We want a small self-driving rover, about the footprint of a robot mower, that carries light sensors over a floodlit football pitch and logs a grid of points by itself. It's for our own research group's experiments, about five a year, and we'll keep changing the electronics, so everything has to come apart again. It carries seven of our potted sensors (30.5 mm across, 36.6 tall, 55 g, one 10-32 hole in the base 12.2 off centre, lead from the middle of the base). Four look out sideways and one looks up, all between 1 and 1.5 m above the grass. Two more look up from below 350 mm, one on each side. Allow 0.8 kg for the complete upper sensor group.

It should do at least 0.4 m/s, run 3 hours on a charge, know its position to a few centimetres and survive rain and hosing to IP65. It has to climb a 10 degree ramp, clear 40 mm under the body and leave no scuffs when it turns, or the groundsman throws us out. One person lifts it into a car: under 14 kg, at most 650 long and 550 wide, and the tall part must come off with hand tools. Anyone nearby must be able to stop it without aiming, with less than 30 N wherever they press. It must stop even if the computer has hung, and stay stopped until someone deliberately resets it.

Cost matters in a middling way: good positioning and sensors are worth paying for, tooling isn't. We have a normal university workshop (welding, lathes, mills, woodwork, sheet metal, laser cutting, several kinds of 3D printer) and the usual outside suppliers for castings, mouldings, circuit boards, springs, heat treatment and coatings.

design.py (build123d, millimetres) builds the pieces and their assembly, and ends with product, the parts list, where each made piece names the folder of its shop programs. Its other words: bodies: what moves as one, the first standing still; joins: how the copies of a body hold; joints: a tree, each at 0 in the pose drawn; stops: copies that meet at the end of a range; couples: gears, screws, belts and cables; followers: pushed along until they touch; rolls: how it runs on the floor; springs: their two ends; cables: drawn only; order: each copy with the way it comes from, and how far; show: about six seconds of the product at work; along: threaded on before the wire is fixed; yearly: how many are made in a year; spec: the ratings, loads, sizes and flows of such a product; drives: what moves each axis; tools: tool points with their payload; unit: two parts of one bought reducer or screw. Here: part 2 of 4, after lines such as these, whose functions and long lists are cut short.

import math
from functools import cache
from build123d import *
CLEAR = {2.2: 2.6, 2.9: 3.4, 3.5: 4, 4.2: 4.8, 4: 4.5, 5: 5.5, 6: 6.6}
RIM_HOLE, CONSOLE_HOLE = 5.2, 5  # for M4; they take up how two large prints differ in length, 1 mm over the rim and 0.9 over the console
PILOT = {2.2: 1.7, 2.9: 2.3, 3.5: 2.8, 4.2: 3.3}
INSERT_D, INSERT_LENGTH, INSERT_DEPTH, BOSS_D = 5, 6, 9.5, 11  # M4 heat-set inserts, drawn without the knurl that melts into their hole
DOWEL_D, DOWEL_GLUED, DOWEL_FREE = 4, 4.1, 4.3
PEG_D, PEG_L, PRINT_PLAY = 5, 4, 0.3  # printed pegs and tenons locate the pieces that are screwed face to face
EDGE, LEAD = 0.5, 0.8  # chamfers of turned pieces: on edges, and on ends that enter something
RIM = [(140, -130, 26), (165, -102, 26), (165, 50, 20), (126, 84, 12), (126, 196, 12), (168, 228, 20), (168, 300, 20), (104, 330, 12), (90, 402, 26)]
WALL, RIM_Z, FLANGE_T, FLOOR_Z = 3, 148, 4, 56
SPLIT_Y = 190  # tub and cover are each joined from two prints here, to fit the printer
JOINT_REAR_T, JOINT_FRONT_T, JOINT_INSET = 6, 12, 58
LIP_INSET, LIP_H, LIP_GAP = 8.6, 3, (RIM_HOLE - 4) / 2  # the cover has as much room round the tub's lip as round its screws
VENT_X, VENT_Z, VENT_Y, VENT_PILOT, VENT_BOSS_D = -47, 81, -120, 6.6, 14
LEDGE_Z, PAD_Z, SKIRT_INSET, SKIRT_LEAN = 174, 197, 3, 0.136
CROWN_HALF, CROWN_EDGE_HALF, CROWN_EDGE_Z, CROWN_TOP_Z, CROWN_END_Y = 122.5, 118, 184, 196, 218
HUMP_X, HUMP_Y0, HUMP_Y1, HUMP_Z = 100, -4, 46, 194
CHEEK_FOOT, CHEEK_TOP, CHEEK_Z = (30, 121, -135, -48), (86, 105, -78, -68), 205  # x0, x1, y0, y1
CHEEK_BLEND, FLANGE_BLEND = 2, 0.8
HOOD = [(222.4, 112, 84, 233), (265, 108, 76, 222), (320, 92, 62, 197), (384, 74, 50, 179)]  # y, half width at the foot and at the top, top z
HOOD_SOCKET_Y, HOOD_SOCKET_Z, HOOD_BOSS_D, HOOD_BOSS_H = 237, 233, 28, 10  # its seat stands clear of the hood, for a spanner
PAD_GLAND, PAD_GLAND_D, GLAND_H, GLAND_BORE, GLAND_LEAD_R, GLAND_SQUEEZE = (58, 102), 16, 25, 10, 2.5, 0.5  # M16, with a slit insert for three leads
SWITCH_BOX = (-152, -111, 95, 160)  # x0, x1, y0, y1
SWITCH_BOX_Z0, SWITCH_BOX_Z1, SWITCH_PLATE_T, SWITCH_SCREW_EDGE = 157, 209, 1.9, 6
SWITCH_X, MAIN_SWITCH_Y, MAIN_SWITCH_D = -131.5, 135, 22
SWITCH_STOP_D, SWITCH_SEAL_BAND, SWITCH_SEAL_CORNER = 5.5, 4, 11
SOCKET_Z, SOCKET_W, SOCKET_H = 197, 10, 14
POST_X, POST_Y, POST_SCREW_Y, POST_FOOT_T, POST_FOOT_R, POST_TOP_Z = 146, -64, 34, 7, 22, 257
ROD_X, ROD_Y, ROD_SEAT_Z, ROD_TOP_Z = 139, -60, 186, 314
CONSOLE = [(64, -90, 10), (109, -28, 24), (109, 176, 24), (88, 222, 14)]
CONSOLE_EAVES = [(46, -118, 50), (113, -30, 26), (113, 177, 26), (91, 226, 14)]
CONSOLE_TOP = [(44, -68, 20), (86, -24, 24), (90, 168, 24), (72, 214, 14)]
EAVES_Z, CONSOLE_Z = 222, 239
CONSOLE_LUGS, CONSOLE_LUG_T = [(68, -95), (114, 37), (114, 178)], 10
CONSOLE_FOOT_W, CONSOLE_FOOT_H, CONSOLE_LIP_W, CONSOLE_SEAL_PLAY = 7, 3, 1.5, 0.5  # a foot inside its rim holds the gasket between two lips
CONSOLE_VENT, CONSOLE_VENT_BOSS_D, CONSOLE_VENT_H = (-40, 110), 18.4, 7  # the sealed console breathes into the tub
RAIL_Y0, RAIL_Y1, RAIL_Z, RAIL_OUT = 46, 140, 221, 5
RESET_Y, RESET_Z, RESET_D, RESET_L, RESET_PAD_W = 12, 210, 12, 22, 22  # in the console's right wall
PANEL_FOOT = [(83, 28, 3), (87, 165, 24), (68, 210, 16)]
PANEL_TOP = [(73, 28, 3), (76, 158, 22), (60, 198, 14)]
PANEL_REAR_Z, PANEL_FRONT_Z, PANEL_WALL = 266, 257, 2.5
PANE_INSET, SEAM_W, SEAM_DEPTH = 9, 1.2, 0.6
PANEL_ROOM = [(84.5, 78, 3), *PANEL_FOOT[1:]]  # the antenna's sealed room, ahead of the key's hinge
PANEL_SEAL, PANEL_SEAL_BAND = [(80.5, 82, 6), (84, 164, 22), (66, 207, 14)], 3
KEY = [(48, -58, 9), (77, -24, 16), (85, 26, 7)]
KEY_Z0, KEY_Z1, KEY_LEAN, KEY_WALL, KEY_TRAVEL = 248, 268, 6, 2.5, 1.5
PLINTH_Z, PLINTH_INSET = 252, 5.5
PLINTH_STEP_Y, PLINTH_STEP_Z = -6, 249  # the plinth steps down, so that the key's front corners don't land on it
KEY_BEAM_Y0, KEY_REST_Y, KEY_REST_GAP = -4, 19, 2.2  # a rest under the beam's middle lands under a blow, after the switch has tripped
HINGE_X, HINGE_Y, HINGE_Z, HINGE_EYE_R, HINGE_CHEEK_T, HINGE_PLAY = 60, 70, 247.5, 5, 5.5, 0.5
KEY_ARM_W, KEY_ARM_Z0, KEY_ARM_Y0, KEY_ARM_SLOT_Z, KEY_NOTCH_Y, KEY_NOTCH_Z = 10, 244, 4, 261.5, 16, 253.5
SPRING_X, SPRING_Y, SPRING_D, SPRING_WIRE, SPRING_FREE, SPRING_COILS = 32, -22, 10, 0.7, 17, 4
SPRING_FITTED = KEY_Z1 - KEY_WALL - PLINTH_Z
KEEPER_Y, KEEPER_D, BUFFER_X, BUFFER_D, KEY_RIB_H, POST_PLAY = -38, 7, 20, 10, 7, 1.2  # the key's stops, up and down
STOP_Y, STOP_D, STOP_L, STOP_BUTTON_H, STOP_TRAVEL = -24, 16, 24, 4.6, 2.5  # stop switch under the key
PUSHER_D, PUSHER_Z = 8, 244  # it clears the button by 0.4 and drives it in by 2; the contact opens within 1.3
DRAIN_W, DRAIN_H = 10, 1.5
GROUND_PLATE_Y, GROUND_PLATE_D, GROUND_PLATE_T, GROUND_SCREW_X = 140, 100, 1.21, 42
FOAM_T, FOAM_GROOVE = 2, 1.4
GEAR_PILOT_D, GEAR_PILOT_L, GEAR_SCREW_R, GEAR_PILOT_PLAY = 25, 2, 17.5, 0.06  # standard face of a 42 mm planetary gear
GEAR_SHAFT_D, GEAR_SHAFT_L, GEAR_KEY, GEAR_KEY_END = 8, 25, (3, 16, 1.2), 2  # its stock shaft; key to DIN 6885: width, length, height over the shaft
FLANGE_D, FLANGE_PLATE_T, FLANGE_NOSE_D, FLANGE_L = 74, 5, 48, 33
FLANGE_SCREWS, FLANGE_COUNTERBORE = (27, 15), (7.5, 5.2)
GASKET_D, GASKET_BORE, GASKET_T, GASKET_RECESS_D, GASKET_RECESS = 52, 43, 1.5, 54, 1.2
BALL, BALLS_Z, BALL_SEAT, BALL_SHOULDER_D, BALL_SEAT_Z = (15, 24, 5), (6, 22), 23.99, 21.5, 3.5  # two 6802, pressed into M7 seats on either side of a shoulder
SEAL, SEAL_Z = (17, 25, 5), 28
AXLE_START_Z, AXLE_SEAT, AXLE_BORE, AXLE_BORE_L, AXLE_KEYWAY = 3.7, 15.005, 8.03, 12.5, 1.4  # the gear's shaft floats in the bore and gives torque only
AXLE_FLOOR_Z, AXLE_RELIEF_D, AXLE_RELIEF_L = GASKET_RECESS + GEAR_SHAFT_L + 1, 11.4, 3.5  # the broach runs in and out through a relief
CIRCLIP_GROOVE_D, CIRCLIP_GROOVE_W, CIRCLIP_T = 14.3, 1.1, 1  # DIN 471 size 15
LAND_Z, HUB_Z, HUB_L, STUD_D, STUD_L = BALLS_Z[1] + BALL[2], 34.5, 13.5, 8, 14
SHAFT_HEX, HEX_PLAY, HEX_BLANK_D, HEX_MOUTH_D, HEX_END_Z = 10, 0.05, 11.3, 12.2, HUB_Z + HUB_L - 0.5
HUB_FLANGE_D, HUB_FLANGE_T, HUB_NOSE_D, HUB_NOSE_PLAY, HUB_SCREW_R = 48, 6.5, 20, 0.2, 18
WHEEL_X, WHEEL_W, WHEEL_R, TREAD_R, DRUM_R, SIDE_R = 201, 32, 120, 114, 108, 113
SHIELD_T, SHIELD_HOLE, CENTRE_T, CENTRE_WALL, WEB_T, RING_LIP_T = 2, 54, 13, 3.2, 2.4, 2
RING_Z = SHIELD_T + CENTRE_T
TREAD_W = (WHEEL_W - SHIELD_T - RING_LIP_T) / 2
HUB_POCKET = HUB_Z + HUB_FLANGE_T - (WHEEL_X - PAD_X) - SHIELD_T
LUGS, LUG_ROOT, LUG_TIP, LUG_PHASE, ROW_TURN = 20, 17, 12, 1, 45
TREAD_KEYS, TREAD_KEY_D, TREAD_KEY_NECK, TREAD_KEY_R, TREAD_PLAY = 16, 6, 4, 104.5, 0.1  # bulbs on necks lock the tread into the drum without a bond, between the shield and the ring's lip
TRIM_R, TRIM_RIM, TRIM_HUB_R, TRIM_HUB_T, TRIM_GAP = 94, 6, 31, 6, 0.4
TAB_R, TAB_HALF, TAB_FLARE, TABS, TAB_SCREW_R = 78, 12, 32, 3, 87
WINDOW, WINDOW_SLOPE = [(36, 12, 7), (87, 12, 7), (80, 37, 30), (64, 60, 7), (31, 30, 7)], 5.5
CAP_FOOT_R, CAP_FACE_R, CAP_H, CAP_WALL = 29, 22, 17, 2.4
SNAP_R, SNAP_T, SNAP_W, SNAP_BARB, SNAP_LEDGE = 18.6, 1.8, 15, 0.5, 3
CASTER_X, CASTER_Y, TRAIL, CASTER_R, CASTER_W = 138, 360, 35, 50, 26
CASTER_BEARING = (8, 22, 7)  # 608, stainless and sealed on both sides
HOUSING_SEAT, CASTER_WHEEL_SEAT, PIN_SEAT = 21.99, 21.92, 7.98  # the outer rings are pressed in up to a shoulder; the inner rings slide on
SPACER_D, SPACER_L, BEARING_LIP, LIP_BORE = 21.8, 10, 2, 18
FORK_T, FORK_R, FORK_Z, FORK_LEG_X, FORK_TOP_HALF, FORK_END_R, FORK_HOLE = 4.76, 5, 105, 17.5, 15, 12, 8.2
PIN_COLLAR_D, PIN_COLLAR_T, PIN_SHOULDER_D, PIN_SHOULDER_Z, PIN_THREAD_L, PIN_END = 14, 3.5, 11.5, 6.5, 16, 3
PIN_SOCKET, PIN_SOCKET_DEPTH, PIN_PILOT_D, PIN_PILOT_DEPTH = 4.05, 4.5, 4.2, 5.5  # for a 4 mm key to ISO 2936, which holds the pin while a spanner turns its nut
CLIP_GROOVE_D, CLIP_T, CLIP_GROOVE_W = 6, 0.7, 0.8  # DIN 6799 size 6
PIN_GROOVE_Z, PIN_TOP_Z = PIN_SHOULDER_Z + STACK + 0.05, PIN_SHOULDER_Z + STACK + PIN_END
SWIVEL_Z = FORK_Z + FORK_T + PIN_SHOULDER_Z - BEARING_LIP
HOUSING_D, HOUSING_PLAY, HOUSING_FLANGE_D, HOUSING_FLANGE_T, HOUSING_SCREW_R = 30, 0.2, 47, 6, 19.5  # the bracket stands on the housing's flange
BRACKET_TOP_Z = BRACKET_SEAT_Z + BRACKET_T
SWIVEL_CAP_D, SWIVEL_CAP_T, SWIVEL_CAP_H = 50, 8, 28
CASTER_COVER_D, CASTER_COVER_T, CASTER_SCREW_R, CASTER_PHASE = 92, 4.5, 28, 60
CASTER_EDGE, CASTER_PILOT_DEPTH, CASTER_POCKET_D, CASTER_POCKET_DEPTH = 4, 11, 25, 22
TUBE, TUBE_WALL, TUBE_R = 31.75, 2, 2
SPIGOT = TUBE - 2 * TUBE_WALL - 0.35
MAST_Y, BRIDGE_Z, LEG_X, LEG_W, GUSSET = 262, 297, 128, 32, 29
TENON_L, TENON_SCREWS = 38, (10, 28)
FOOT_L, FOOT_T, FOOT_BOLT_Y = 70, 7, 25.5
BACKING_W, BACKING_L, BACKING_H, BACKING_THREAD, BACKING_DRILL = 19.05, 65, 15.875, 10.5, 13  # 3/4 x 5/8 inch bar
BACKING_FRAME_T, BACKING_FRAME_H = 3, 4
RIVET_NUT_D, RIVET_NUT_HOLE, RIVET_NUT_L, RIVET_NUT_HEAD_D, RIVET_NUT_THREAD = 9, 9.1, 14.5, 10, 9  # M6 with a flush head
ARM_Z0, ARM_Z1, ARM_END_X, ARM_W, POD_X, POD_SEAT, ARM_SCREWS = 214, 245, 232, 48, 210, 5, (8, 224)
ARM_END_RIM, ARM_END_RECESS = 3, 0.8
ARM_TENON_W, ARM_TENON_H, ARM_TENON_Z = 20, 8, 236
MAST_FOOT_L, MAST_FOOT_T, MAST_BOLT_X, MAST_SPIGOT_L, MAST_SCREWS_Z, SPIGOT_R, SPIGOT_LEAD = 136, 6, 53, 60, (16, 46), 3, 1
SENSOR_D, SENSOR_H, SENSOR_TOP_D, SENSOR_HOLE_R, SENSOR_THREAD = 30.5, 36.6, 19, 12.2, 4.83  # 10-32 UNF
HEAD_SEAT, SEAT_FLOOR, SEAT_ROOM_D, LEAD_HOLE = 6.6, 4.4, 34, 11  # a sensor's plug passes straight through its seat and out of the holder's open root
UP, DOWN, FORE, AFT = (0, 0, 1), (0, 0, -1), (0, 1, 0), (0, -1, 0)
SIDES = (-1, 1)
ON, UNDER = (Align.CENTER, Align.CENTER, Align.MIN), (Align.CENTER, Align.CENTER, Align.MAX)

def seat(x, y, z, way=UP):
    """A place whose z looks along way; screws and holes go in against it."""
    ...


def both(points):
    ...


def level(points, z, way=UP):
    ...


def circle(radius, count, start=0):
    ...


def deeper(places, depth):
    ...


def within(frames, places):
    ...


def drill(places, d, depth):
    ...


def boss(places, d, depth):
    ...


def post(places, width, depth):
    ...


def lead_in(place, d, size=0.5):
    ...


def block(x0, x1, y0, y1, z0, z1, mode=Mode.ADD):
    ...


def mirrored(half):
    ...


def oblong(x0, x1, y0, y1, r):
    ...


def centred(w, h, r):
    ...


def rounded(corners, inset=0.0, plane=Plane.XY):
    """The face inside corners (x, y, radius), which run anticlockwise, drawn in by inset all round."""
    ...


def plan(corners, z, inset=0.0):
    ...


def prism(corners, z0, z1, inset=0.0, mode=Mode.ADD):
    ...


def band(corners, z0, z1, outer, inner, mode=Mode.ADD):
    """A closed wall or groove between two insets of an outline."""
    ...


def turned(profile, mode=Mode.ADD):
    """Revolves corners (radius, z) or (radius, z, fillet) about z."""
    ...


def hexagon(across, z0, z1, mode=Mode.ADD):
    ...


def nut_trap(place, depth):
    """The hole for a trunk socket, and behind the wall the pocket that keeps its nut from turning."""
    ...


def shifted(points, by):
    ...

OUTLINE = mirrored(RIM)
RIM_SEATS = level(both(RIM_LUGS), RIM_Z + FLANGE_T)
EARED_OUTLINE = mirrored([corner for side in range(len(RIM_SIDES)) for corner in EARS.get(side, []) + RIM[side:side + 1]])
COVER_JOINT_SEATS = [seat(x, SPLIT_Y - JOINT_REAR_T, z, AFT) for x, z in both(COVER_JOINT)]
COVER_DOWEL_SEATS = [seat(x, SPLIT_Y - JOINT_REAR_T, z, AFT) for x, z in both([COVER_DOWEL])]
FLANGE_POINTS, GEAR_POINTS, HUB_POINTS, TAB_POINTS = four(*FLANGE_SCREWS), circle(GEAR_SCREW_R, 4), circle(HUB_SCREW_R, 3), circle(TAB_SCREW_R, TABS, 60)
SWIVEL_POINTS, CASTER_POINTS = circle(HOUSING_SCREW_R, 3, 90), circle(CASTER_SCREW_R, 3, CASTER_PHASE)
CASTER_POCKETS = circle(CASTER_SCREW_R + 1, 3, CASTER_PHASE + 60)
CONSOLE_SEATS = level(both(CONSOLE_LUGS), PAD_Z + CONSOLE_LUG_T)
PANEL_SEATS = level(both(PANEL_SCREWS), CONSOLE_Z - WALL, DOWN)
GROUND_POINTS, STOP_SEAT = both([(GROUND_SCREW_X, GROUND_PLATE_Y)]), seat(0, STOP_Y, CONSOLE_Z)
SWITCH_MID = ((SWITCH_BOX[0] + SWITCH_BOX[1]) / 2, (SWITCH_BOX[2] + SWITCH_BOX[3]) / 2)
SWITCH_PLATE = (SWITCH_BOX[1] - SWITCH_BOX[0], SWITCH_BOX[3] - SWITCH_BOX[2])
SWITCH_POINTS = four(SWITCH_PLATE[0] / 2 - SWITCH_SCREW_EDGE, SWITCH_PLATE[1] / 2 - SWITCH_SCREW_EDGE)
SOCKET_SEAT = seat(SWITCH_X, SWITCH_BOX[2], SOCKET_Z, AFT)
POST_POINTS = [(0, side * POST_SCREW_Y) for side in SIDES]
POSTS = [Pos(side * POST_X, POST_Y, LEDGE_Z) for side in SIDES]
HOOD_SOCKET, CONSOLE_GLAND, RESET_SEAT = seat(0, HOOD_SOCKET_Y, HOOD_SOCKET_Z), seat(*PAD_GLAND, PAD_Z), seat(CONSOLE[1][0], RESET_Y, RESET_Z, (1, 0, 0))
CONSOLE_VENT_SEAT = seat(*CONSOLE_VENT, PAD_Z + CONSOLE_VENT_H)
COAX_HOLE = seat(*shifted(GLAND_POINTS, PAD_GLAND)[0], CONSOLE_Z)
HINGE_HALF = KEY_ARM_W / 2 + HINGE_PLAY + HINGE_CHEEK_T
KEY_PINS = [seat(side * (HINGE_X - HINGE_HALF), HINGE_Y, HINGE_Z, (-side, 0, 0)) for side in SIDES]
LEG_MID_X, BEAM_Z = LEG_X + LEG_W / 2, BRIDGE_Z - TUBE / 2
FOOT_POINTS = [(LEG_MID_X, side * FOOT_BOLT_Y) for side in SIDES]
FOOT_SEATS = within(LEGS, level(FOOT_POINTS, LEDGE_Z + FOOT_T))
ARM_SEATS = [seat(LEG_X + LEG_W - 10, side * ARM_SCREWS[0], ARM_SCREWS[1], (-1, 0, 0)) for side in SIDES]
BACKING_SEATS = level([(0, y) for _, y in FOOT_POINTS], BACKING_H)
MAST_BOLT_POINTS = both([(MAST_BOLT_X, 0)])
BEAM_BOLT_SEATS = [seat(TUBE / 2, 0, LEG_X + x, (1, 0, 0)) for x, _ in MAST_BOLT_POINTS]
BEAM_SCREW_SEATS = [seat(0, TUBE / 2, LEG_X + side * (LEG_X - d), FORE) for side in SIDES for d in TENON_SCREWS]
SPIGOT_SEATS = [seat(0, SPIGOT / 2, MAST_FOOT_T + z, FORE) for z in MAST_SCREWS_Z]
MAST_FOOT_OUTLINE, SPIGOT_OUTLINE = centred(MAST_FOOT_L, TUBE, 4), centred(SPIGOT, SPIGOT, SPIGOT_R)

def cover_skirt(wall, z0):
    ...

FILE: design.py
@cache
def cover_body(wall=0.0):
    """The cover's outside, or with wall the room in it: ledge, arched crown, console pad, motor humps and hood inside one leaning skirt."""
    with BuildPart() as body:
        block(-200, 200, -150, 420, RIM_Z - 1, LEDGE_Z - wall)
        with BuildSketch(Plane.XZ.offset(150)):
            with BuildLine():
                Polyline((-CROWN_EDGE_HALF + wall, CROWN_EDGE_Z - wall), (-CROWN_HALF + wall - 2, LEDGE_Z - 5), (CROWN_HALF - wall + 2, LEDGE_Z - 5), (CROWN_EDGE_HALF - wall, CROWN_EDGE_Z - wall))
                ThreePointArc((CROWN_EDGE_HALF - wall, CROWN_EDGE_Z - wall), (0, CROWN_TOP_Z - wall), (-CROWN_EDGE_HALF + wall, CROWN_EDGE_Z - wall))
            make_face()
        extrude(amount=150 + CROWN_END_Y - wall, dir=FORE)
        prism(mirrored(CONSOLE), LEDGE_Z - 5, PAD_Z - wall, wall)
        hump = [(HUMP_Y0 - 3, LEDGE_Z - 10, 0), (HUMP_Y1 + 8, LEDGE_Z - 10, 0), (HUMP_Y1, HUMP_Z, 12), (HUMP_Y0, HUMP_Z, 4)]
        for side in SIDES:
            extrude(rounded(hump, wall, Plane.YZ.offset(side * HUMP_X)), 80, dir=(side, 0, 0))
        if not wall:
            with BuildPart() as cheeks:
                loft([plan(oblong(*CHEEK_FOOT, 4), LEDGE_Z - 1), plan(oblong(*CHEEK_TOP, 4), CHEEK_Z)], ruled=True)
                fillet(cheeks.faces().sort_by(Axis.Z)[-1].edges(), CHEEK_BLEND)
                mirror(about=Plane.YZ)
        loft([rounded(mirrored([(foot, LEDGE_Z - 12, 0), (top, z, 16)]), wall, Plane.XZ.offset(-y - wall * ((k == 0) - (k == len(HOOD) - 1)))) for k, (y, foot, top, z) in enumerate(HOOD)])
        add(cover_skirt(wall, RIM_Z + FLANGE_T - 0.5), mode=Mode.INTERSECT)
    return body.part


@cache
def cover():
    """The whole cover with its flange, screw lugs, console bosses and the bulkhead at the joint."""
    with BuildPart() as room:
        add(cover_body(WALL))
        split(bisect_by=Plane.XY.offset(RIM_Z + FLANGE_T + 2), keep=Keep.TOP)
        prism(OUTLINE, RIM_Z, RIM_Z + FLANGE_T + 2, LIP_INSET - LIP_GAP)
        block(-200, 200, SPLIT_Y - JOINT_REAR_T, SPLIT_Y + JOINT_FRONT_T, RIM_Z + FLANGE_T + 2.5, 250, Mode.SUBTRACT)
        gap = RIM[3][0] - JOINT_INSET
        extrude(rounded(oblong(-gap, gap, RIM_Z - 20, LEDGE_Z - 5, 12), plane=Plane.XZ.offset(-SPLIT_Y)), 14, both=True)
    with BuildPart() as part:
        add(cover_body())
        with BuildPart() as flange:
            prism(EARED_OUTLINE, RIM_Z, RIM_Z + FLANGE_T)
            fillet(flange.edges().group_by(Axis.Z)[-1], FLANGE_BLEND)
        add(room.part, mode=Mode.SUBTRACT)
        prism(mirrored(CONSOLE), PAD_Z, CHEEK_Z + 1, -0.3, Mode.SUBTRACT)
        pads = deeper(CONSOLE_SEATS, CONSOLE_LUG_T)
        boss(pads, BOSS_D, 16)
        drill(CONSOLE_SEATS, BOSS_D + 0.8, CONSOLE_LUG_T)
        drill(pads, INSERT_D, INSERT_DEPTH)
        drill(RIM_SEATS, RIM_HOLE, FLANGE_T)
    return part.part


def make_rear_cover():
    x0, x1, y0, y1 = SWITCH_BOX
    with BuildPart() as part:
        add(cover())
        split(bisect_by=Plane.XZ.offset(-SPLIT_Y), keep=Keep.TOP)
        drill(COVER_JOINT_SEATS, CLEAR[4], JOINT_REAR_T)
        drill(COVER_DOWEL_SEATS, DOWEL_FREE, JOINT_REAR_T)
        # switch box on the left waist, open to the inside
        prism(oblong(*SWITCH_BOX, 5), SWITCH_BOX_Z0, SWITCH_BOX_Z1 - FOAM_GROOVE)
        prism(oblong(*SWITCH_BOX, 5), SWITCH_BOX_Z0 + WALL, SWITCH_BOX_Z1, WALL, Mode.SUBTRACT)
        block(x1 - 6, x1 + 2, y0 + 11, y1 - 11, SWITCH_BOX_Z0 + WALL, LEDGE_Z + 6, Mode.SUBTRACT)
        screws = level(shifted(SWITCH_POINTS, SWITCH_MID), SWITCH_BOX_Z1)
        post(deeper(screws, FOAM_GROOVE), 8, SWITCH_BOX_Z1 - SWITCH_BOX_Z0 - WALL)
        boss(screws, SWITCH_STOP_D, FOAM_GROOVE)
        drill(screws, PILOT[2.9], 10)
        with Locations(SOCKET_SEAT):
            Box(SOCKET_W + 0.4, SOCKET_H + 0.4, WALL, align=UNDER, mode=Mode.SUBTRACT)
        # corner pads for the post and the antenna
        screws = within(POSTS, level(POST_POINTS, 0))
        post(deeper(screws, 1), 9, 12)
        drill(screws, PILOT[3.5], 11)
        drill([seat(ROD_X, ROD_Y, LEDGE_Z)], LEAD_HOLE, WALL)
        drill([CONSOLE_GLAND], PAD_GLAND_D + 0.4, WALL)
        boss([CONSOLE_VENT_SEAT], CONSOLE_VENT_BOSS_D, CONSOLE_VENT_H + WALL)
        drill([CONSOLE_VENT_SEAT], VENT_PILOT, CONSOLE_VENT_H + WALL)
    return part.part


def make_front_cover():
    with BuildPart() as part:
        add(cover())
        split(bisect_by=Plane.XZ.offset(-SPLIT_Y), keep=Keep.BOTTOM)
        drill(deeper(COVER_JOINT_SEATS, JOINT_REAR_T), INSERT_D, INSERT_DEPTH)
        drill(deeper(COVER_DOWEL_SEATS, JOINT_REAR_T), DOWEL_GLUED, 10)
        with BuildPart():  # frames that locate the backing blocks
            for side in SIDES:
                pocket = oblong(side * LEG_MID_X - BACKING_W / 2, side * LEG_MID_X + BACKING_W / 2, MAST_Y - BACKING_L / 2, MAST_Y + BACKING_L / 2, 0)
                band(pocket, LEDGE_Z - WALL - BACKING_FRAME_H, LEDGE_Z - WALL, -PRINT_PLAY - BACKING_FRAME_T, -PRINT_PLAY)
            add(cover_skirt(1, RIM_Z), mode=Mode.INTERSECT)
        drill(deeper(FOOT_SEATS, FOOT_T), CLEAR[6], WALL)
        boss([HOOD_SOCKET], HOOD_BOSS_D, HOOD_BOSS_H)
        nut_trap(HOOD_SOCKET, HOOD_BOSS_H)
    return part.part


def foot_plate():
    """A plate drawn out to its two screws."""
    lean = math.asin((POST_FOOT_R - 8) / POST_SCREW_Y)
    tip_x, tip_y = 8 * (1 - math.sin(lean)) / math.cos(lean), POST_SCREW_Y + 8
    prism(mirrored([(tip_x, -tip_y, 7.9), (POST_FOOT_R / math.cos(lean), 0, POST_FOOT_R), (tip_x, tip_y, 7.9)]), 0, POST_FOOT_T)
    drill(level(POST_POINTS, POST_FOOT_T), CLEAR[3.5], POST_FOOT_T)


def make_rear_post():
    h = POST_TOP_Z - LEDGE_Z
    with BuildPart() as part:
        foot_plate()
        turned([(0, POST_FOOT_T), (21.5, POST_FOOT_T), (19.5, 13, 15), (19, 24), (18.5, 24.5), (17, h, 1.5), (0, h)])
        turned([(0, 0), (15, 0), (13.5, h - 17), (0, h - 3.5)], Mode.SUBTRACT)
    return part.part


def make_antenna_foot():
    with BuildPart() as part:
        foot_plate()
        rod = [seat(ROD_X - POST_X, ROD_Y - POST_Y, ROD_SEAT_Z - LEDGE_Z)]
        boss(rod, 27, ROD_SEAT_Z - LEDGE_Z)
        drill(deeper(rod, WALL), 21, 12)
        drill(rod, 8.4, WALL)
    return part.part


def make_switch_gasket():
    """Four stops reach through it and carry the plate"""
    w, length = SWITCH_PLATE
    with BuildPart() as part:
        prism(centred(w, length, 5), 0, FOAM_T)
        for across, along in ((SWITCH_SEAL_BAND, SWITCH_SEAL_CORNER), (SWITCH_SEAL_CORNER, SWITCH_SEAL_BAND)):
            prism(centred(w - 2 * across, length - 2 * along, 2), 0, FOAM_T, mode=Mode.SUBTRACT)
        drill(level(SWITCH_POINTS, FOAM_T), SWITCH_STOP_D + 0.5, FOAM_T)
    return part.part


def make_switch_plate():
    with BuildPart() as part:
        prism(centred(*SWITCH_PLATE, 5), 0, SWITCH_PLATE_T)
        drill(level(SWITCH_POINTS, SWITCH_PLATE_T), CLEAR[2.9], SWITCH_PLATE_T)
        drill([seat(0, MAIN_SWITCH_Y - SWITCH_MID[1], SWITCH_PLATE_T)], MAIN_SWITCH_D + 0.3, SWITCH_PLATE_T)
    return part.part


# ---------------------------------------------------------------- console, panel and stop key

def console_body(wall=0.0):
    with BuildPart() as body:
        eaves, top = mirrored(CONSOLE_EAVES), mirrored(CONSOLE_TOP)
        loft([plan(eaves, PAD_Z - 1), plan(eaves, EAVES_Z - 1.2 * wall), plan(top, CONSOLE_Z - wall, 0.3 * wall)], ruled=True)
        prism(mirrored(CONSOLE), PAD_Z, CONSOLE_Z + 1, wall, Mode.INTERSECT)
    return body.part


def make_console():
    outline = mirrored(CONSOLE)
    with BuildPart() as part:
        add(console_body())
        with BuildPart(mode=Mode.SUBTRACT):  # a seam crosses both shoulders in line with the key's front edge
            block(-CONSOLE[1][0], CONSOLE[1][0], KEY[2][1] - SEAM_W, KEY[2][1], EAVES_Z, CONSOLE_Z)
            add(Pos(0, 0, -SEAM_DEPTH) * console_body(), mode=Mode.SUBTRACT)
            block(-KEY[2][0], KEY[2][0], KEY[1][1], HINGE_Y, EAVES_Z, CONSOLE_Z, Mode.SUBTRACT)
        for side in SIDES:
            x = CONSOLE[1][0]
            rail = [(x - 1, RAIL_Z - 6), (x + RAIL_OUT, RAIL_Z - 1), (x + RAIL_OUT, RAIL_Z + 2), (x - 1, RAIL_Z + 3)]
            extrude(rounded([(side * u, z, 0) for u, z in rail][::side], plane=Plane.XZ.offset(-RAIL_Y0)), RAIL_Y1 - RAIL_Y0, dir=FORE)
        boss(CONSOLE_SEATS, BOSS_D, CONSOLE_LUG_T)
        for x, y in both(CONSOLE_LUGS):  # necks from the lugs to the wall
            with Locations(Pos(x, y, PAD_Z) * Rot(0, 0, math.degrees(math.atan2(-y if y < 0 else 0, -x)))):
                Box(9, 8, CONSOLE_LUG_T, align=(Align.MIN, Align.CENTER, Align.MIN))
        with BuildPart(mode=Mode.SUBTRACT):  # its room, less the foot and a pad that brings the reset button's nut out to the foot's edge
            add(console_body(WALL))
            foot, wall = PAD_Z + CONSOLE_FOOT_H, CONSOLE[1][0]
            loft([plan(outline, z, inset) for z, inset in ((PAD_Z, CONSOLE_FOOT_W), (foot, CONSOLE_FOOT_W), (foot + CONSOLE_FOOT_W, 0), (CONSOLE_Z, 0))], ruled=True, mode=Mode.INTERSECT)
            block(wall - CONSOLE_FOOT_W, wall, RESET_Y - RESET_PAD_W / 2, RESET_Y + RESET_PAD_W / 2, PAD_Z, CONSOLE_Z, Mode.SUBTRACT)
        band(outline, PAD_Z, PAD_Z + FOAM_GROOVE, CONSOLE_LIP_W, CONSOLE_FOOT_W - CONSOLE_LIP_W, Mode.SUBTRACT)
        drill(CONSOLE_SEATS, CONSOLE_HOLE, CONSOLE_LUG_T)
        drill(PANEL_SEATS, CLEAR[3.5], WALL)
        screws = level(GROUND_POINTS, CONSOLE_Z)
        boss(deeper(screws, 1), 8, 10)
        drill(screws, PILOT[2.9], 9.5)
        drill([COAX_HOLE], LEAD_HOLE, WALL)
        drill([RESET_SEAT], RESET_D + 0.4, CONSOLE_FOOT_W)
        drill([STOP_SEAT], STOP_D + 0.4, WALL)
    return part.part


def make_console_gasket():
    """Lies in the groove of the console's foot, which seats hard on the cover and squeezes it by 30%"""
    with BuildPart() as part:
        band(mirrored(CONSOLE), 0, FOAM_T, CONSOLE_LIP_W + CONSOLE_SEAL_PLAY, CONSOLE_FOOT_W - CONSOLE_LIP_W - CONSOLE_SEAL_PLAY)
    return part.part


def panel_top(under):
    rear, front = PANEL_TOP[0][1], PANEL_TOP[-1][1]
    return Plane((0, rear, PANEL_REAR_Z - under), x_dir=(1, 0, 0), z_dir=(0, PANEL_REAR_Z - PANEL_FRONT_Z, front - rear))


def panel_body(wall=0.0):
    """The raised dark panel, whose top falls toward the front, and behind it the plinth of the stop key."""
    with BuildPart() as body:
        loft([plan(mirrored(PANEL_FOOT), CONSOLE_Z, wall), plan(mirrored(PANEL_TOP), PANEL_REAR_Z + 0.5, wall)], ruled=True)
        split(bisect_by=panel_top(wall), keep=Keep.BOTTOM)
        if not wall:
            fillet(body.faces().sort_by(Axis.Z)[-1].edges(), 2)
        plinth = [*KEY[:2], (KEY[2][0], PANEL_TOP[0][1] + PLINTH_INSET + 8, 0)]
        with BuildPart():
            prism(mirrored(plinth), CONSOLE_Z, PLINTH_Z - wall, PLINTH_INSET + wall)
            block(-KEY[2][0], KEY[2][0], PLINTH_STEP_Y - wall, HINGE_Y, PLINTH_STEP_Z - wall, PLINTH_Z, Mode.SUBTRACT)
    return body.part


def make_top_panel():
    bulkhead, plinth_rear = PANEL_ROOM[0][1], KEY[0][1] + PLINTH_INSET
    with BuildPart() as part:
        add(panel_body())
        add(panel_body(PANEL_WALL), mode=Mode.SUBTRACT)
        with BuildPart(mode=Mode.SUBTRACT):  # the seam round its pane
            band(mirrored(PANEL_TOP), PLINTH_Z, PANEL_REAR_Z + 1, PANE_INSET, PANE_INSET + SEAM_W)
            split(bisect_by=panel_top(SEAM_DEPTH), keep=Keep.TOP)
        # a bulkhead and a sealing ledge shut the antenna's room; the hinge's room and the plinth behind it drain
        with BuildPart():
            prism(mirrored(PANEL_ROOM), CONSOLE_Z, CONSOLE_Z + 9, 1.5)
            sections = [plan(mirrored(PANEL_SEAL), CONSOLE_Z + z, PANEL_SEAL_BAND + 2) for z in (0, 3)] + [plan(mirrored(PANEL_ROOM), CONSOLE_Z + 9, PANEL_WALL + 2)]
            loft(sections, ruled=True, mode=Mode.SUBTRACT)
            block(-PANEL_FOOT[1][0], PANEL_FOOT[1][0], bulkhead, bulkhead + PANEL_WALL, CONSOLE_Z, PANEL_REAR_Z)
            for x in (-HINGE_X, HINGE_X):  # hinge cheeks
                for side in SIDES:
                    block(x + side * HINGE_HALF, x + side * (HINGE_HALF - HINGE_CHEEK_T), HINGE_Y - 8, bulkhead, CONSOLE_Z, PANEL_REAR_Z)
            add(panel_body(1), mode=Mode.INTERSECT)
        for x in (-BUFFER_X, BUFFER_X):
            block(x - PANEL_WALL / 2, x + PANEL_WALL / 2, plinth_rear + 1, KEEPER_Y + BUFFER_D, CONSOLE_Z, PLINTH_Z - 1)
        for x in (-1.6 * BUFFER_X, 0, 1.6 * BUFFER_X):
            block(x - DRAIN_W / 2, x + DRAIN_W / 2, plinth_rear - 1, plinth_rear + 2 * PANEL_WALL, CONSOLE_Z, CONSOLE_Z + DRAIN_H, Mode.SUBTRACT)
        screws = deeper(PANEL_SEATS, WALL)
        with BuildPart():
            boss(screws, 9, PANEL_REAR_Z - CONSOLE_Z)
            split(bisect_by=panel_top(1), keep=Keep.BOTTOM)
        for x in (-HINGE_X, HINGE_X):  # slots for the key's arms
            block(x - KEY_ARM_W / 2 - 1, x + KEY_ARM_W / 2 + 1, KEY_ARM_Y0 + 3, PANEL_FOOT[0][1] + 10, KEY_ARM_Z0, KEY_ARM_SLOT_Z, Mode.SUBTRACT)
        drill(KEY_PINS, DOWEL_GLUED, 2 * HINGE_HALF)
        for pin in KEY_PINS:
            lead_in(pin, DOWEL_GLUED, 0.4)
        boss(level(both([(SPRING_X, SPRING_Y)]), PLINTH_Z + 3), SPRING_D - 2 * SPRING_WIRE - 0.6, 3)
        drill([seat(0, KEEPER_Y, PLINTH_Z)], KEEPER_D + 2 * POST_PLAY, PANEL_WALL)
        drill([seat(0, STOP_Y, PLINTH_Z)], PUSHER_D + 2 * POST_PLAY, PANEL_WALL)
        drill(screws, PILOT[3.5], 12)
        band(mirrored(PANEL_SEAL), CONSOLE_Z, CONSOLE_Z + FOAM_GROOVE, -0.2, PANEL_SEAL_BAND + 0.4, Mode.SUBTRACT)
    return part.part


def make_panel_gasket():
    with BuildPart() as part:
        band(mirrored(PANEL_SEAL), 0, FOAM_T, 0, PANEL_SEAL_BAND)
    return part.part

def make_stop_key():
    ceiling, floor = KEY_Z1 - KEY_WALL, PLINTH_Z - PANEL_WALL
    turn, reach = math.radians(KEY_TRAVEL), HINGE_Y - KEEPER_Y + BUFFER_D / 2
    buffer_z = HINGE_Z + (PLINTH_Z - HINGE_Z + reach * math.sin(turn)) / math.cos(turn)
    top = [(x - KEY_LEAN * (0.6 if y < KEY[1][1] else 1), y + (KEY_LEAN if y < KEY[1][1] else 0) - (y > 0), r) for x, y, r in KEY]
    with BuildPart() as part:
        loft([plan(mirrored(KEY), KEY_Z0), plan(mirrored(top), KEY_Z1)], ruled=True)
        fillet(part.edges().group_by(Axis.Z)[-1], 3.5)
        with BuildPart(mode=Mode.SUBTRACT):  # its hollow, with ribs from the stops to the walls and the beam across its front
            loft([plan(mirrored(KEY), KEY_Z0, KEY_WALL), plan(mirrored(top), ceiling, KEY_WALL - 0.4)], ruled=True)
            with Locations((0, KEEPER_Y, ceiling)):
                Box(2 * KEY[2][0], KEY_WALL, KEY_RIB_H, align=UNDER, mode=Mode.SUBTRACT)
            for x in (-BUFFER_X, BUFFER_X):
                block(x - KEY_WALL / 2, x + KEY_WALL / 2, KEY[0][1], KEY[2][1], ceiling - KEY_RIB_H, ceiling, Mode.SUBTRACT)
            block(-KEY[2][0], KEY[2][0], KEY_BEAM_Y0, KEY[2][1], KEY_NOTCH_Z, ceiling, Mode.SUBTRACT)
        # the front skirt is notched over the plinth
        block(-KEY[2][0] + PLINTH_INSET - 1.2, KEY[2][0] - PLINTH_INSET + 1.2, KEY_NOTCH_Y, KEY[2][1] + 1, KEY_Z0, KEY_NOTCH_Z, Mode.SUBTRACT)
        block(-KEY[2][0], KEY[2][0], KEY[2][1] - 5, KEY[2][1] + 1, KEY_Z0, KEY_NOTCH_Z, Mode.SUBTRACT)
        eye, root, arm_top = HINGE_EYE_R, KEY[2][1] - 1.5, HINGE_Z + HINGE_EYE_R
        arm = [(KEY_ARM_Y0, ceiling + 1, 0), (KEY_ARM_Y0 + 10, KEY_ARM_Z0, 3), (HINGE_Y - 3 * eye, KEY_ARM_Z0, 0), (HINGE_Y - eye - 1, HINGE_Z - eye, 0), (HINGE_Y + eye, HINGE_Z - eye, eye - 0.1),
               (HINGE_Y + eye, arm_top, eye - 0.1), (root, arm_top, 3), (root, ceiling - 2, 0), (root - 2, ceiling + 1, 0)]
        for side in SIDES:  # hinge arms
            extrude(rounded(arm, plane=Plane.YZ.offset(side * HINGE_X)), KEY_ARM_W / 2, both=True)
        drill(KEY_PINS, DOWEL_FREE, 2 * HINGE_HALF)
        boss(level(both([(SPRING_X, SPRING_Y)]), ceiling), SPRING_D - 2 * SPRING_WIRE - 0.6, 3)
        boss(level(both([(BUFFER_X, KEEPER_Y)]), ceiling), BUFFER_D, ceiling - buffer_z)
        boss([seat(0, KEY_REST_Y, KEY_NOTCH_Z)], BUFFER_D, KEY_NOTCH_Z - PLINTH_STEP_Z - KEY_REST_GAP)
        boss([seat(0, STOP_Y, ceiling)], PUSHER_D, ceiling - PUSHER_Z - 2)
        with Locations((0, STOP_Y, PUSHER_Z)):
            Cone(PUSHER_D / 4, PUSHER_D / 2, 2, align=ON)
        boss([seat(0, KEEPER_Y, ceiling)], KEEPER_D, ceiling - floor)
        drill([seat(0, KEEPER_Y, floor, DOWN)], PILOT[3.5], 13.5)
    return part.part


def make_key_spring():
    with BuildPart() as part:
        Cylinder(SPRING_D / 2, SPRING_FITTED, align=ON)
        Cylinder(SPRING_D / 2 - SPRING_WIRE, SPRING_FITTED, align=ON, mode=Mode.SUBTRACT)
    return part.part


def make_ground_plate():
    """Lies under the satellite antenna"""
    with BuildPart() as part:
        Cylinder(GROUND_PLATE_D / 2, GROUND_PLATE_T, align=ON)
        drill(level(both([(GROUND_SCREW_X, 0)]), GROUND_PLATE_T), CLEAR[2.9], GROUND_PLATE_T)
    return part.part


# ---------------------------------------------------------------- drive units and wheels

def make_motor_flange():
    """Carries the gearmotor, both axle bearings and the lip seal, each against a shoulder"""
    rim, nose, seal, ball, shoulder, pilot = FLANGE_D / 2, FLANGE_NOSE_D / 2, SEAL[1] / 2, BALL_SEAT / 2, BALL_SHOULDER_D / 2, (GEAR_PILOT_D + GEAR_PILOT_PLAY) / 2
    inner_z, outer_z = BALLS_Z[0] + BALL[2], BALLS_Z[1]
    with BuildPart() as part:
        turned([(GASKET_RECESS_D / 2, 0), (rim - EDGE, 0), (rim, EDGE), (rim, FLANGE_PLATE_T - EDGE), (rim - EDGE, FLANGE_PLATE_T), (nose, FLANGE_PLATE_T), (nose, FLANGE_L - LEAD), (nose - LEAD, FLANGE_L),
                (seal + EDGE, FLANGE_L), (seal, FLANGE_L - EDGE), (seal, SEAL_Z), (ball + 0.2, SEAL_Z), (ball, SEAL_Z - EDGE), (ball, outer_z), (shoulder, outer_z), (shoulder, inner_z), (ball, inner_z),
                (ball, BALL_SEAT_Z + EDGE), (pilot, BALL_SEAT_Z), (pilot, GASKET_RECESS + EDGE), (pilot + EDGE, GASKET_RECESS), (GASKET_RECESS_D / 2, GASKET_RECESS)])
        drill(level(FLANGE_POINTS, FLANGE_PLATE_T), CLEAR[4], FLANGE_PLATE_T)
        drill(level(GEAR_POINTS, FLANGE_L), CLEAR[4], FLANGE_L)
        drill(level(GEAR_POINTS, FLANGE_L), *FLANGE_COUNTERBORE)
    return part.part


def make_motor_gasket():
    with BuildPart() as part:
        Cylinder(GASKET_D / 2, GASKET_T, align=ON)
        Cylinder(GASKET_BORE / 2, GASKET_T, align=ON, mode=Mode.SUBTRACT)
    return part.part


def make_wheel_axle():
    """Runs in the two ball bearings and takes the gear's keyed shaft; the land under the lip seal is hardened and ground"""
    r, land, blank, stud, bore, groove = AXLE_SEAT / 2, SEAL[0] / 2, HEX_BLANK_D / 2, STUD_D / 2, AXLE_BORE / 2, CIRCLIP_GROOVE_D / 2
    relief, groove_z, far, end = AXLE_RELIEF_D / 2, BALLS_Z[0] - 0.05, AXLE_FLOOR_Z - AXLE_RELIEF_L, HEX_END_Z + STUD_L
    with BuildPart() as part:
        turned([(0, HUB_Z), (blank, HUB_Z), (blank, HEX_END_Z - LEAD), (blank - LEAD, HEX_END_Z), (0, HEX_END_Z)])
        hexagon(SHAFT_HEX - HEX_PLAY, HUB_Z, HEX_END_Z, Mode.INTERSECT)
        turned([(0, HEX_END_Z), (stud, HEX_END_Z), (stud, end - LEAD), (stud - LEAD, end), (0, end)])
        turned([(relief, AXLE_START_Z), (r - 0.3, AXLE_START_Z), (r, AXLE_START_Z + 0.3), (r, groove_z - CIRCLIP_GROOVE_W), (groove, groove_z - CIRCLIP_GROOVE_W), (groove, groove_z), (r, groove_z),
                (r, LAND_Z), (land, LAND_Z), (land, HUB_Z - 2 * EDGE), (land - EDGE, HUB_Z), (0, HUB_Z), (0, AXLE_FLOOR_Z), (relief, AXLE_FLOOR_Z), (relief, far),
                (bore, far), (bore, far - AXLE_BORE_L + EDGE), (bore + EDGE, far - AXLE_BORE_L), (relief, far - AXLE_BORE_L)])
        block(0, GEAR_SHAFT_D / 2 + AXLE_KEYWAY, -GEAR_KEY[0] / 2, GEAR_KEY[0] / 2, far - AXLE_BORE_L, far, Mode.SUBTRACT)
    return part.part


def make_wheel_hub():
    """Sits on the axle's hexagon and against its shoulder"""
    rim, nose, mouth, bore = HUB_FLANGE_D / 2, (HUB_NOSE_D - HUB_NOSE_PLAY) / 2, HEX_MOUTH_D / 2, SHAFT_HEX / 2
    with BuildPart() as part:
        turned([(mouth, 0), (rim - EDGE, 0), (rim, EDGE), (rim, HUB_FLANGE_T - EDGE), (rim - EDGE, HUB_FLANGE_T), (nose, HUB_FLANGE_T), (nose, HUB_L - LEAD), (nose - LEAD, HUB_L), (0, HUB_L), (0, mouth - bore + 1), (bore - 1, mouth - bore + 1)])
        hexagon(SHAFT_HEX, 0, HUB_L, Mode.SUBTRACT)
        drill(level(HUB_POINTS, HUB_FLANGE_T), 4, HUB_FLANGE_T)
    return part.part


def make_wheel_shield():
    with BuildPart() as part:
        Cylinder(SIDE_R, SHIELD_T, align=ON)
        drill([seat(0, 0, SHIELD_T)], SHIELD_HOLE, SHIELD_T)
        drill(level(TAB_POINTS, SHIELD_T), CLEAR[4.2], SHIELD_T)
    return part.part


def tread_keys(gap=0.0):
    """The tread's keys, or with gap their grooves in the drum"""
    with BuildSketch() as sketch:
        with PolarLocations(TREAD_KEY_R, TREAD_KEYS):
            Circle(TREAD_KEY_D / 2 + gap)
            Rectangle(DRUM_R + 1 - TREAD_KEY_R, TREAD_KEY_NECK + 2 * gap, align=(Align.MIN, Align.CENTER))
    return sketch.sketch


def make_wheel_centre():
    """A web with its ribs toward the shield and a pocket for the hub; the undercut grooves in its drum lock the tread"""
    nose, pocket, drum = HUB_NOSE_D / 2, SHIELD_HOLE / 2, DRUM_R - CENTRE_WALL
    with BuildPart() as part:
        turned([(nose + 0.6, HUB_POCKET), (pocket, HUB_POCKET), (pocket, 0), (pocket + CENTRE_WALL, 0), (pocket + CENTRE_WALL, CENTRE_T - WEB_T), (drum, CENTRE_T - WEB_T), (drum, 0), (DRUM_R - 0.5, 0), (DRUM_R, 0.5),
                (DRUM_R, CENTRE_T - 0.5), (DRUM_R - 0.5, CENTRE_T), (nose, CENTRE_T), (nose, HUB_POCKET + 0.6)])
        with PolarLocations((drum + pocket + CENTRE_WALL) / 2, 12):
            Box(drum - pocket - 1, CENTRE_WALL, CENTRE_T - 1, align=ON)
        with PolarLocations(drum - 2, TREAD_KEYS):
            Box(7, 2 * TREAD_KEY_D, CENTRE_T - 1, align=ON)
        boss(level(TAB_POINTS, CENTRE_T - 1), 11, CENTRE_T - 1)
        drill(level(TAB_POINTS, CENTRE_T), CLEAR[4.2], CENTRE_T)
        drill(level(HUB_POINTS, CENTRE_T), CLEAR[4], CENTRE_T)
        extrude(tread_keys(TREAD_PLAY), CENTRE_T, mode=Mode.SUBTRACT)
    return part.part


def tabs(gap=0.0):
    """The three tabs of the wheel ring, or with gap the notches that they key in the trim."""
    far = TRIM_R + 6
    wide = TAB_HALF + (far - TAB_R) * math.tan(math.radians(TAB_FLARE))
    with BuildSketch() as sketch:
        with PolarLocations(0, TABS, 60):
            add(rounded([(TAB_R, -TAB_HALF, 4), (far, -wide, 0), (far, wide, 0), (TAB_R, TAB_HALF, 4)], -gap))
    return sketch.sketch


def make_wheel_ring():
    h, bore = WHEEL_W - RING_Z, TRIM_R + TRIM_GAP
    with BuildPart() as part:
        turned([(bore, 0), (DRUM_R - 0.8, 0), (DRUM_R, 0.8), (DRUM_R, h - RING_LIP_T), (SIDE_R, h - RING_LIP_T), (SIDE_R, h - 1.5), (SIDE_R - 1.5, h), (bore, h)])
        extrude(tabs(), h)
        turned([(bore + 2.4, 0), (DRUM_R - 2.4, 0), (DRUM_R - 2.4, h - RING_LIP_T), (bore + 2.4, h - RING_LIP_T)], Mode.SUBTRACT)
        with PolarLocations((bore + DRUM_R) / 2, TREAD_KEYS):
            Box(DRUM_R - bore - 3, 2 * TREAD_KEY_D, h - 1, align=ON)
        extrude(tread_keys(TREAD_PLAY), h - RING_LIP_T, mode=Mode.SUBTRACT)
        drill(level(TAB_POINTS, 0, DOWN), PILOT[4.2], 12)
    return part.part


def make_wheel_tread():
    """One row of lugs."""
    root, tip = TREAD_R - 1, WHEEL_R + 0.5
    with BuildPart() as part:
        with BuildSketch():
            Circle(TREAD_R)
            with PolarLocations(0, LUGS, LUG_PHASE):
                Polygon((root, -LUG_ROOT / 2), (tip, -LUG_TIP / 2), (tip, LUG_TIP / 2), (root, LUG_ROOT / 2), align=None)
            Circle(WHEEL_R, mode=Mode.INTERSECT)
            Circle(DRUM_R + TREAD_PLAY, mode=Mode.SUBTRACT)
            add(tread_keys())
        extrude(amount=TREAD_W)
    return part.part


def make_wheel_trim():
    h = WHEEL_W - RING_Z
    with BuildPart() as part:
        turned([(HUB_NOSE_D / 2 + 0.5, 0), (TRIM_R - 0.5, 0), (TRIM_R, 0.5), (TRIM_R, h, 1.5), (TRIM_R - TRIM_RIM, h, 4), (62, h - 3, 120), (TRIM_HUB_R, TRIM_HUB_T), (HUB_NOSE_D / 2 + 0.5, TRIM_HUB_T)])
        extrude(tabs(TRIM_GAP), h, mode=Mode.SUBTRACT)
        with BuildPart(mode=Mode.PRIVATE) as window:
            loft([plan(WINDOW, -0.5, WINDOW_SLOPE), plan(WINDOW, h + 0.5)], ruled=True)
            mirror(about=Plane.XZ)
        with PolarLocations(0, TABS):
            add(window.part, mode=Mode.SUBTRACT)
        drill(level(HUB_POINTS, TRIM_HUB_T), CLEAR[4], TRIM_HUB_T)
        with PolarLocations(0, 3, 60):  # slots and ledges for the hub cap
            block(SNAP_R - SNAP_T - 1.2, SNAP_R + 0.1, -SNAP_W / 2 - 0.4, SNAP_W / 2 + 0.4, 0, TRIM_HUB_T, Mode.SUBTRACT)
            block(SNAP_R, SNAP_R + 1.2, -SNAP_W / 2 - 0.4, SNAP_W / 2 + 0.4, 0, TRIM_HUB_T - SNAP_LEDGE, Mode.SUBTRACT)
    return part.part


def make_hub_cap():
    def lobed(r, z, inset=0.0):
        return plan([(x, y, 0.62 * r) for x, y in circle(1.1 * r, 6, 30)], z, inset)

    barb, inner, tip = -SNAP_LEDGE, SNAP_R - SNAP_T, SNAP_R + 0.1 + SNAP_BARB
    with BuildPart() as part:
        loft([lobed(CAP_FOOT_R, 0), lobed(CAP_FACE_R, CAP_H)], ruled=True)
        chamfer(part.edges().group_by(Axis.Z)[-1], 1)
        loft([lobed(CAP_FOOT_R, 0, CAP_WALL), lobed(CAP_FACE_R + 1, CAP_H - CAP_WALL, CAP_WALL)], ruled=True, mode=Mode.SUBTRACT)
        with BuildPart(mode=Mode.PRIVATE) as arm:  # its 45 degree back lets the cap be prised off
            corners = [(inner, barb - 2.6), (SNAP_R - 0.3, barb - 2.6), (tip, barb - 1), (tip, barb + SNAP_R - tip), (SNAP_R, barb), (SNAP_R, CAP_H - 2), (inner, CAP_H - 2)]
            extrude(rounded([(*p, 0) for p in corners], plane=Plane.XZ), SNAP_W / 2, both=True)
        with PolarLocations(0, 3, 60):
            add(arm.part)
    return part.part


# ---------------------------------------------------------------- casters

def caster_fork(side):
    """A one-sided fork about the swivel's axis: a top tab, one bend, and a leg that slants back to the axle"""
    inner, outer, top = -FORK_LEG_X, -FORK_LEG_X - FORK_T, FORK_Z + FORK_T
    with BuildPart() as part:
        section = [(FORK_END_R, FORK_Z, 0), (FORK_END_R, top, 0), (outer, top, FORK_R + FORK_T), (outer, CASTER_R - 2 * FORK_END_R, 0), (inner, CASTER_R - 2 * FORK_END_R, 0), (inner, FORK_Z, FORK_R)]
        extrude(rounded(section, plane=Plane.XZ), 60, both=True)
        extrude(rounded(fork_leg(top + 1), plane=Plane.YZ), 30, both=True, mode=Mode.INTERSECT)
        fillet(part.edges().filter_by(Axis.Z).group_by(Axis.X)[-1], FORK_END_R - 2)
        drill([seat(0, 0, top)], FORK_HOLE, FORK_T)
        drill([seat(inner, -TRAIL, CASTER_R, (1, 0, 0))], FORK_HOLE, FORK_T)
        if side < 0:
            mirror(about=Plane.YZ, mode=Mode.REPLACE)
    return part.part


def fork_leg(top):
    """The leg's outline as (y, z, radius)."""
    knee, toe = FORK_Z - 14, CASTER_R - FORK_END_R
    return [(-TRAIL - FORK_END_R - 6, toe, 9), (-TRAIL + FORK_END_R - 3, toe, 12), (FORK_TOP_HALF, knee, 10), (FORK_TOP_HALF, top, 0), (-FORK_TOP_HALF, top, 0), (-FORK_TOP_HALF, knee, 10), (-TRAIL - FORK_END_R - 6, CASTER_R + 4, 9)]


def make_left_caster_fork():
    return caster_fork(-1)


def make_right_caster_fork():
    return caster_fork(1)


def make_caster_pin():
    """Both the swivel's spindle and the wheel's axle, with a hexagon socket in its stud; z = 0 lies on the fork"""
    stud, r, collar, shoulder, groove = CASTER_BEARING[0] / 2, PIN_SEAT / 2, PIN_COLLAR_D / 2, PIN_SHOULDER_D / 2, PIN_GROOVE_Z
    with BuildPart() as part:
        turned([(0, -PIN_THREAD_L), (stud - LEAD, -PIN_THREAD_L), (stud, LEAD - PIN_THREAD_L), (stud, 0), (collar, 0), (collar, PIN_COLLAR_T), (shoulder, PIN_COLLAR_T), (shoulder, PIN_SHOULDER_Z), (r, PIN_SHOULDER_Z), (r, groove),
                (CLIP_GROOVE_D / 2, groove), (CLIP_GROOVE_D / 2, groove + CLIP_GROOVE_W), (r, groove + CLIP_GROOVE_W), (r, PIN_TOP_Z - EDGE), (r - EDGE, PIN_TOP_Z), (0, PIN_TOP_Z)])
        pilot, end = PIN_PILOT_D / 2, -PIN_THREAD_L
        turned([(0, end), (pilot + EDGE, end), (pilot, end + EDGE), (pilot, end + PIN_PILOT_DEPTH), (0, end + PIN_PILOT_DEPTH + 0.3 * PIN_PILOT_D)], Mode.SUBTRACT)
        hexagon(PIN_SOCKET, end, end + PIN_SOCKET_DEPTH, Mode.SUBTRACT)
    return part.part


def make_bearing_spacer():
    """Stands between the outer rings in a caster wheel"""
    r = SPACER_D / 2
    with BuildPart() as part:
        turned([(LIP_BORE / 2, 0), (r - EDGE, 0), (r, EDGE), (r, SPACER_L - EDGE), (r - EDGE, SPACER_L), (LIP_BORE / 2, SPACER_L)])
    return part.part


def make_swivel_housing():
    """Goes in from below. The lower bearing pushes on its inner shoulder and its flange on the bracket, so no screw carries the weight"""
    r, rim, bore, lip, width = HOUSING_D / 2, HOUSING_FLANGE_D / 2, HOUSING_SEAT / 2, LIP_BORE / 2, CASTER_BEARING[2]
    with BuildPart() as part:
        turned([(bore + EDGE, 0), (rim - EDGE, 0), (rim, EDGE), (rim, HOUSING_FLANGE_T), (r, HOUSING_FLANGE_T), (r, CASTER_W - LEAD), (r - LEAD, CASTER_W), (bore + EDGE, CASTER_W), (bore, CASTER_W - EDGE),
                (bore, CASTER_W - width), (lip, CASTER_W - width), (lip, BEARING_LIP + width), (bore, BEARING_LIP + width), (bore, EDGE)])
        drill(level(SWIVEL_POINTS, HOUSING_FLANGE_T), 4, HOUSING_FLANGE_T)
    return part.part


def make_swivel_cap():
    """Stands on the bracket, centred by the housing, and keeps the rain off the upper bearing."""
    rim, room, proud = SWIVEL_CAP_D / 2, (HOUSING_D + PRINT_PLAY) / 2, SWIVEL_Z + CASTER_W - BRACKET_TOP_Z
    with BuildPart() as part:
        turned([(room, 0), (rim, 0), (rim, SWIVEL_CAP_T, 1.5), (15, SWIVEL_CAP_T, 0.6), (13.5, SWIVEL_CAP_H, 4), (0, SWIVEL_CAP_H), (0, SWIVEL_CAP_H - 6), (room - 4.5, SWIVEL_CAP_T + 1), (room, proud - 0.4)])
        drill(level(SWIVEL_POINTS, SWIVEL_CAP_T), CLEAR[4], SWIVEL_CAP_T)
    return part.part


def make_caster_wheel():
    bore, lip = CASTER_WHEEL_SEAT / 2, LIP_BORE / 2
    with BuildPart() as part:
        turned([(CASTER_R - CASTER_EDGE, 0), (CASTER_R, CASTER_EDGE), (CASTER_R, CASTER_W - CASTER_EDGE), (CASTER_R - CASTER_EDGE, CASTER_W),
                (bore + EDGE, CASTER_W), (bore, CASTER_W - EDGE), (bore, BEARING_LIP), (lip, BEARING_LIP), (lip, 0)])
        drill(level(CASTER_POINTS, CASTER_W), PILOT[2.9], CASTER_PILOT_DEPTH)
        drill(level(CASTER_POCKETS, CASTER_W), CASTER_POCKET_D, CASTER_POCKET_DEPTH)  # lightening pockets
    return part.part


def make_caster_cover():
    rim, t = CASTER_COVER_D / 2, CASTER_COVER_T
    with BuildPart() as part:
        turned([(7.5, 0), (rim, 0), (rim, t, 3), (11, t), (9.5, t + 2.5), (0, t + 2.5), (0, PIN_END + 1), (4.8, PIN_END + 1), (7.5, 1)])
        drill(level(CASTER_POINTS, t), CLEAR[2.9], t)
        drill(level(CASTER_POINTS, t), 9, t - 2)
    return part.part


# ---------------------------------------------------------------- bridge and mast

def square_tube(length):
    prism(centred(TUBE, TUBE, TUBE_R), 0, length)
    prism(centred(TUBE, TUBE, 0), 0, length, TUBE_WALL, Mode.SUBTRACT)


def make_bridge_beam():
    """Along z; its +x side is the top and its +y side the front."""
    with BuildPart() as part:
        square_tube(2 * LEG_X)
        drill(BEAM_BOLT_SEATS, RIVET_NUT_HOLE, TUBE_WALL)
        for place in BEAM_BOLT_SEATS:
            lead_in(place, RIVET_NUT_HOLE)
        drill(BEAM_SCREW_SEATS, CLEAR[4], TUBE_WALL)
    return part.part


def make_bridge_leg():
    """Foot, column and gusset, with a tenon for the beam."""
    outer, under = LEG_X + LEG_W, BRIDGE_Z - TUBE - 0.2
    with BuildPart() as part:
        side = [(LEG_X, LEDGE_Z, 0), (outer, LEDGE_Z, 0), (outer, BRIDGE_Z, 1), (LEG_X, BRIDGE_Z, 0), (LEG_X, under, 0), (LEG_X - GUSSET + 3, under, 0), (LEG_X - GUSSET + 3, under - 2, 0), (LEG_X, under - GUSSET - 2, 0)]
        extrude(rounded(side, plane=Plane.XZ), LEG_W / 2, both=True)
        prism(oblong(LEG_X, outer, -FOOT_L / 2, FOOT_L / 2, 3), LEDGE_Z, LEDGE_Z + FOOT_T)
        extrude(rounded(oblong(-SPIGOT / 2, SPIGOT / 2, BEAM_Z - SPIGOT / 2, BEAM_Z + SPIGOT / 2, 2), plane=Plane.YZ.offset(LEG_X)), TENON_L, dir=(-1, 0, 0))
        chamfer(part.faces().sort_by(Axis.X)[0].edges(), 1)
        drill(level(FOOT_POINTS, LEDGE_Z + FOOT_T), CLEAR[6], FOOT_T)
        drill([seat(LEG_X - d, way * SPIGOT / 2, BEAM_Z, (0, way, 0)) for d in TENON_SCREWS for way in SIDES], INSERT_D, INSERT_DEPTH)  # either way round
        drill(ARM_SEATS, CLEAR[4.2], LEG_W)
        drill(deeper(ARM_SEATS, -LEG_W), 9, LEG_W)
        with Locations(seat(outer, 0, ARM_TENON_Z, (1, 0, 0))):
            Box(ARM_TENON_W + PRINT_PLAY, ARM_TENON_H + PRINT_PLAY, PEG_L + 1, align=UNDER, mode=Mode.SUBTRACT)
    return part.part


def sensor_seat(top, depth, room):
    """A pocket for a light sensor, with its screw hole, its lead's hole and the room behind them."""
    drill([top], SENSOR_D + 0.4, depth)
    lead_in(top, SENSOR_D + 0.4)
    drill(deeper([top], depth), LEAD_HOLE, SEAT_FLOOR)
    drill([top * Pos(0, SENSOR_HOLE_R, -depth)], 5.2, SEAT_FLOOR)
    drill(deeper([top], depth + SEAT_FLOOR), SEAT_ROOM_D, room)


def make_side_arm():
    root, half = LEG_X + LEG_W, ARM_W / 2
    with BuildPart() as part:
        prism([(root, -LEG_W / 2, 0), (root + 24, -half, 10), (ARM_END_X, -half, 2), (ARM_END_X, half, 2), (root + 24, half, 10), (root, LEG_W / 2, 0)], ARM_Z0, ARM_Z1)
        with Locations(seat(root, 0, ARM_TENON_Z, (-1, 0, 0))):
            Box(ARM_TENON_W, ARM_TENON_H, PEG_L, align=ON)
        chamfer(part.faces().sort_by(Axis.X)[0].edges(), LEAD)
        end = oblong(ARM_END_RIM - half, half - ARM_END_RIM, ARM_Z0 + ARM_END_RIM, ARM_Z1 - ARM_END_RIM, 2)
        extrude(rounded(end, plane=Plane.YZ.offset(ARM_END_X)), ARM_END_RECESS, dir=(-1, 0, 0), mode=Mode.SUBTRACT)
        sensor_seat(Pos(POD_X, 0, ARM_Z1), POD_SEAT, ARM_Z1 - ARM_Z0)
        drill(deeper(ARM_SEATS, 10), PILOT[4.2], 17)
    return part.part


def make_backing_block():
    """Takes the bolts of a bridge foot under the cover; its holes are blind, so no water follows them in"""
    with BuildPart() as part:
        Box(BACKING_W, BACKING_L, BACKING_H, align=ON)
        drill(BACKING_SEATS, 6, BACKING_THREAD)
        drill(BACKING_SEATS, 5, BACKING_DRILL)
    return part.part


def make_mast_foot():
    """A flange on the beam with a square spigot, which keys the mast from inside."""
    with BuildPart() as part:
        prism(MAST_FOOT_OUTLINE, 0, MAST_FOOT_T)
        prism(SPIGOT_OUTLINE, MAST_FOOT_T, MAST_FOOT_T + MAST_SPIGOT_L)
        chamfer(part.edges().group_by(Axis.Z)[-1], SPIGOT_LEAD)
        drill(level(MAST_BOLT_POINTS, MAST_FOOT_T), CLEAR[6], MAST_FOOT_T)
        drill(SPIGOT_SEATS, 6, SPIGOT)
    return part.part
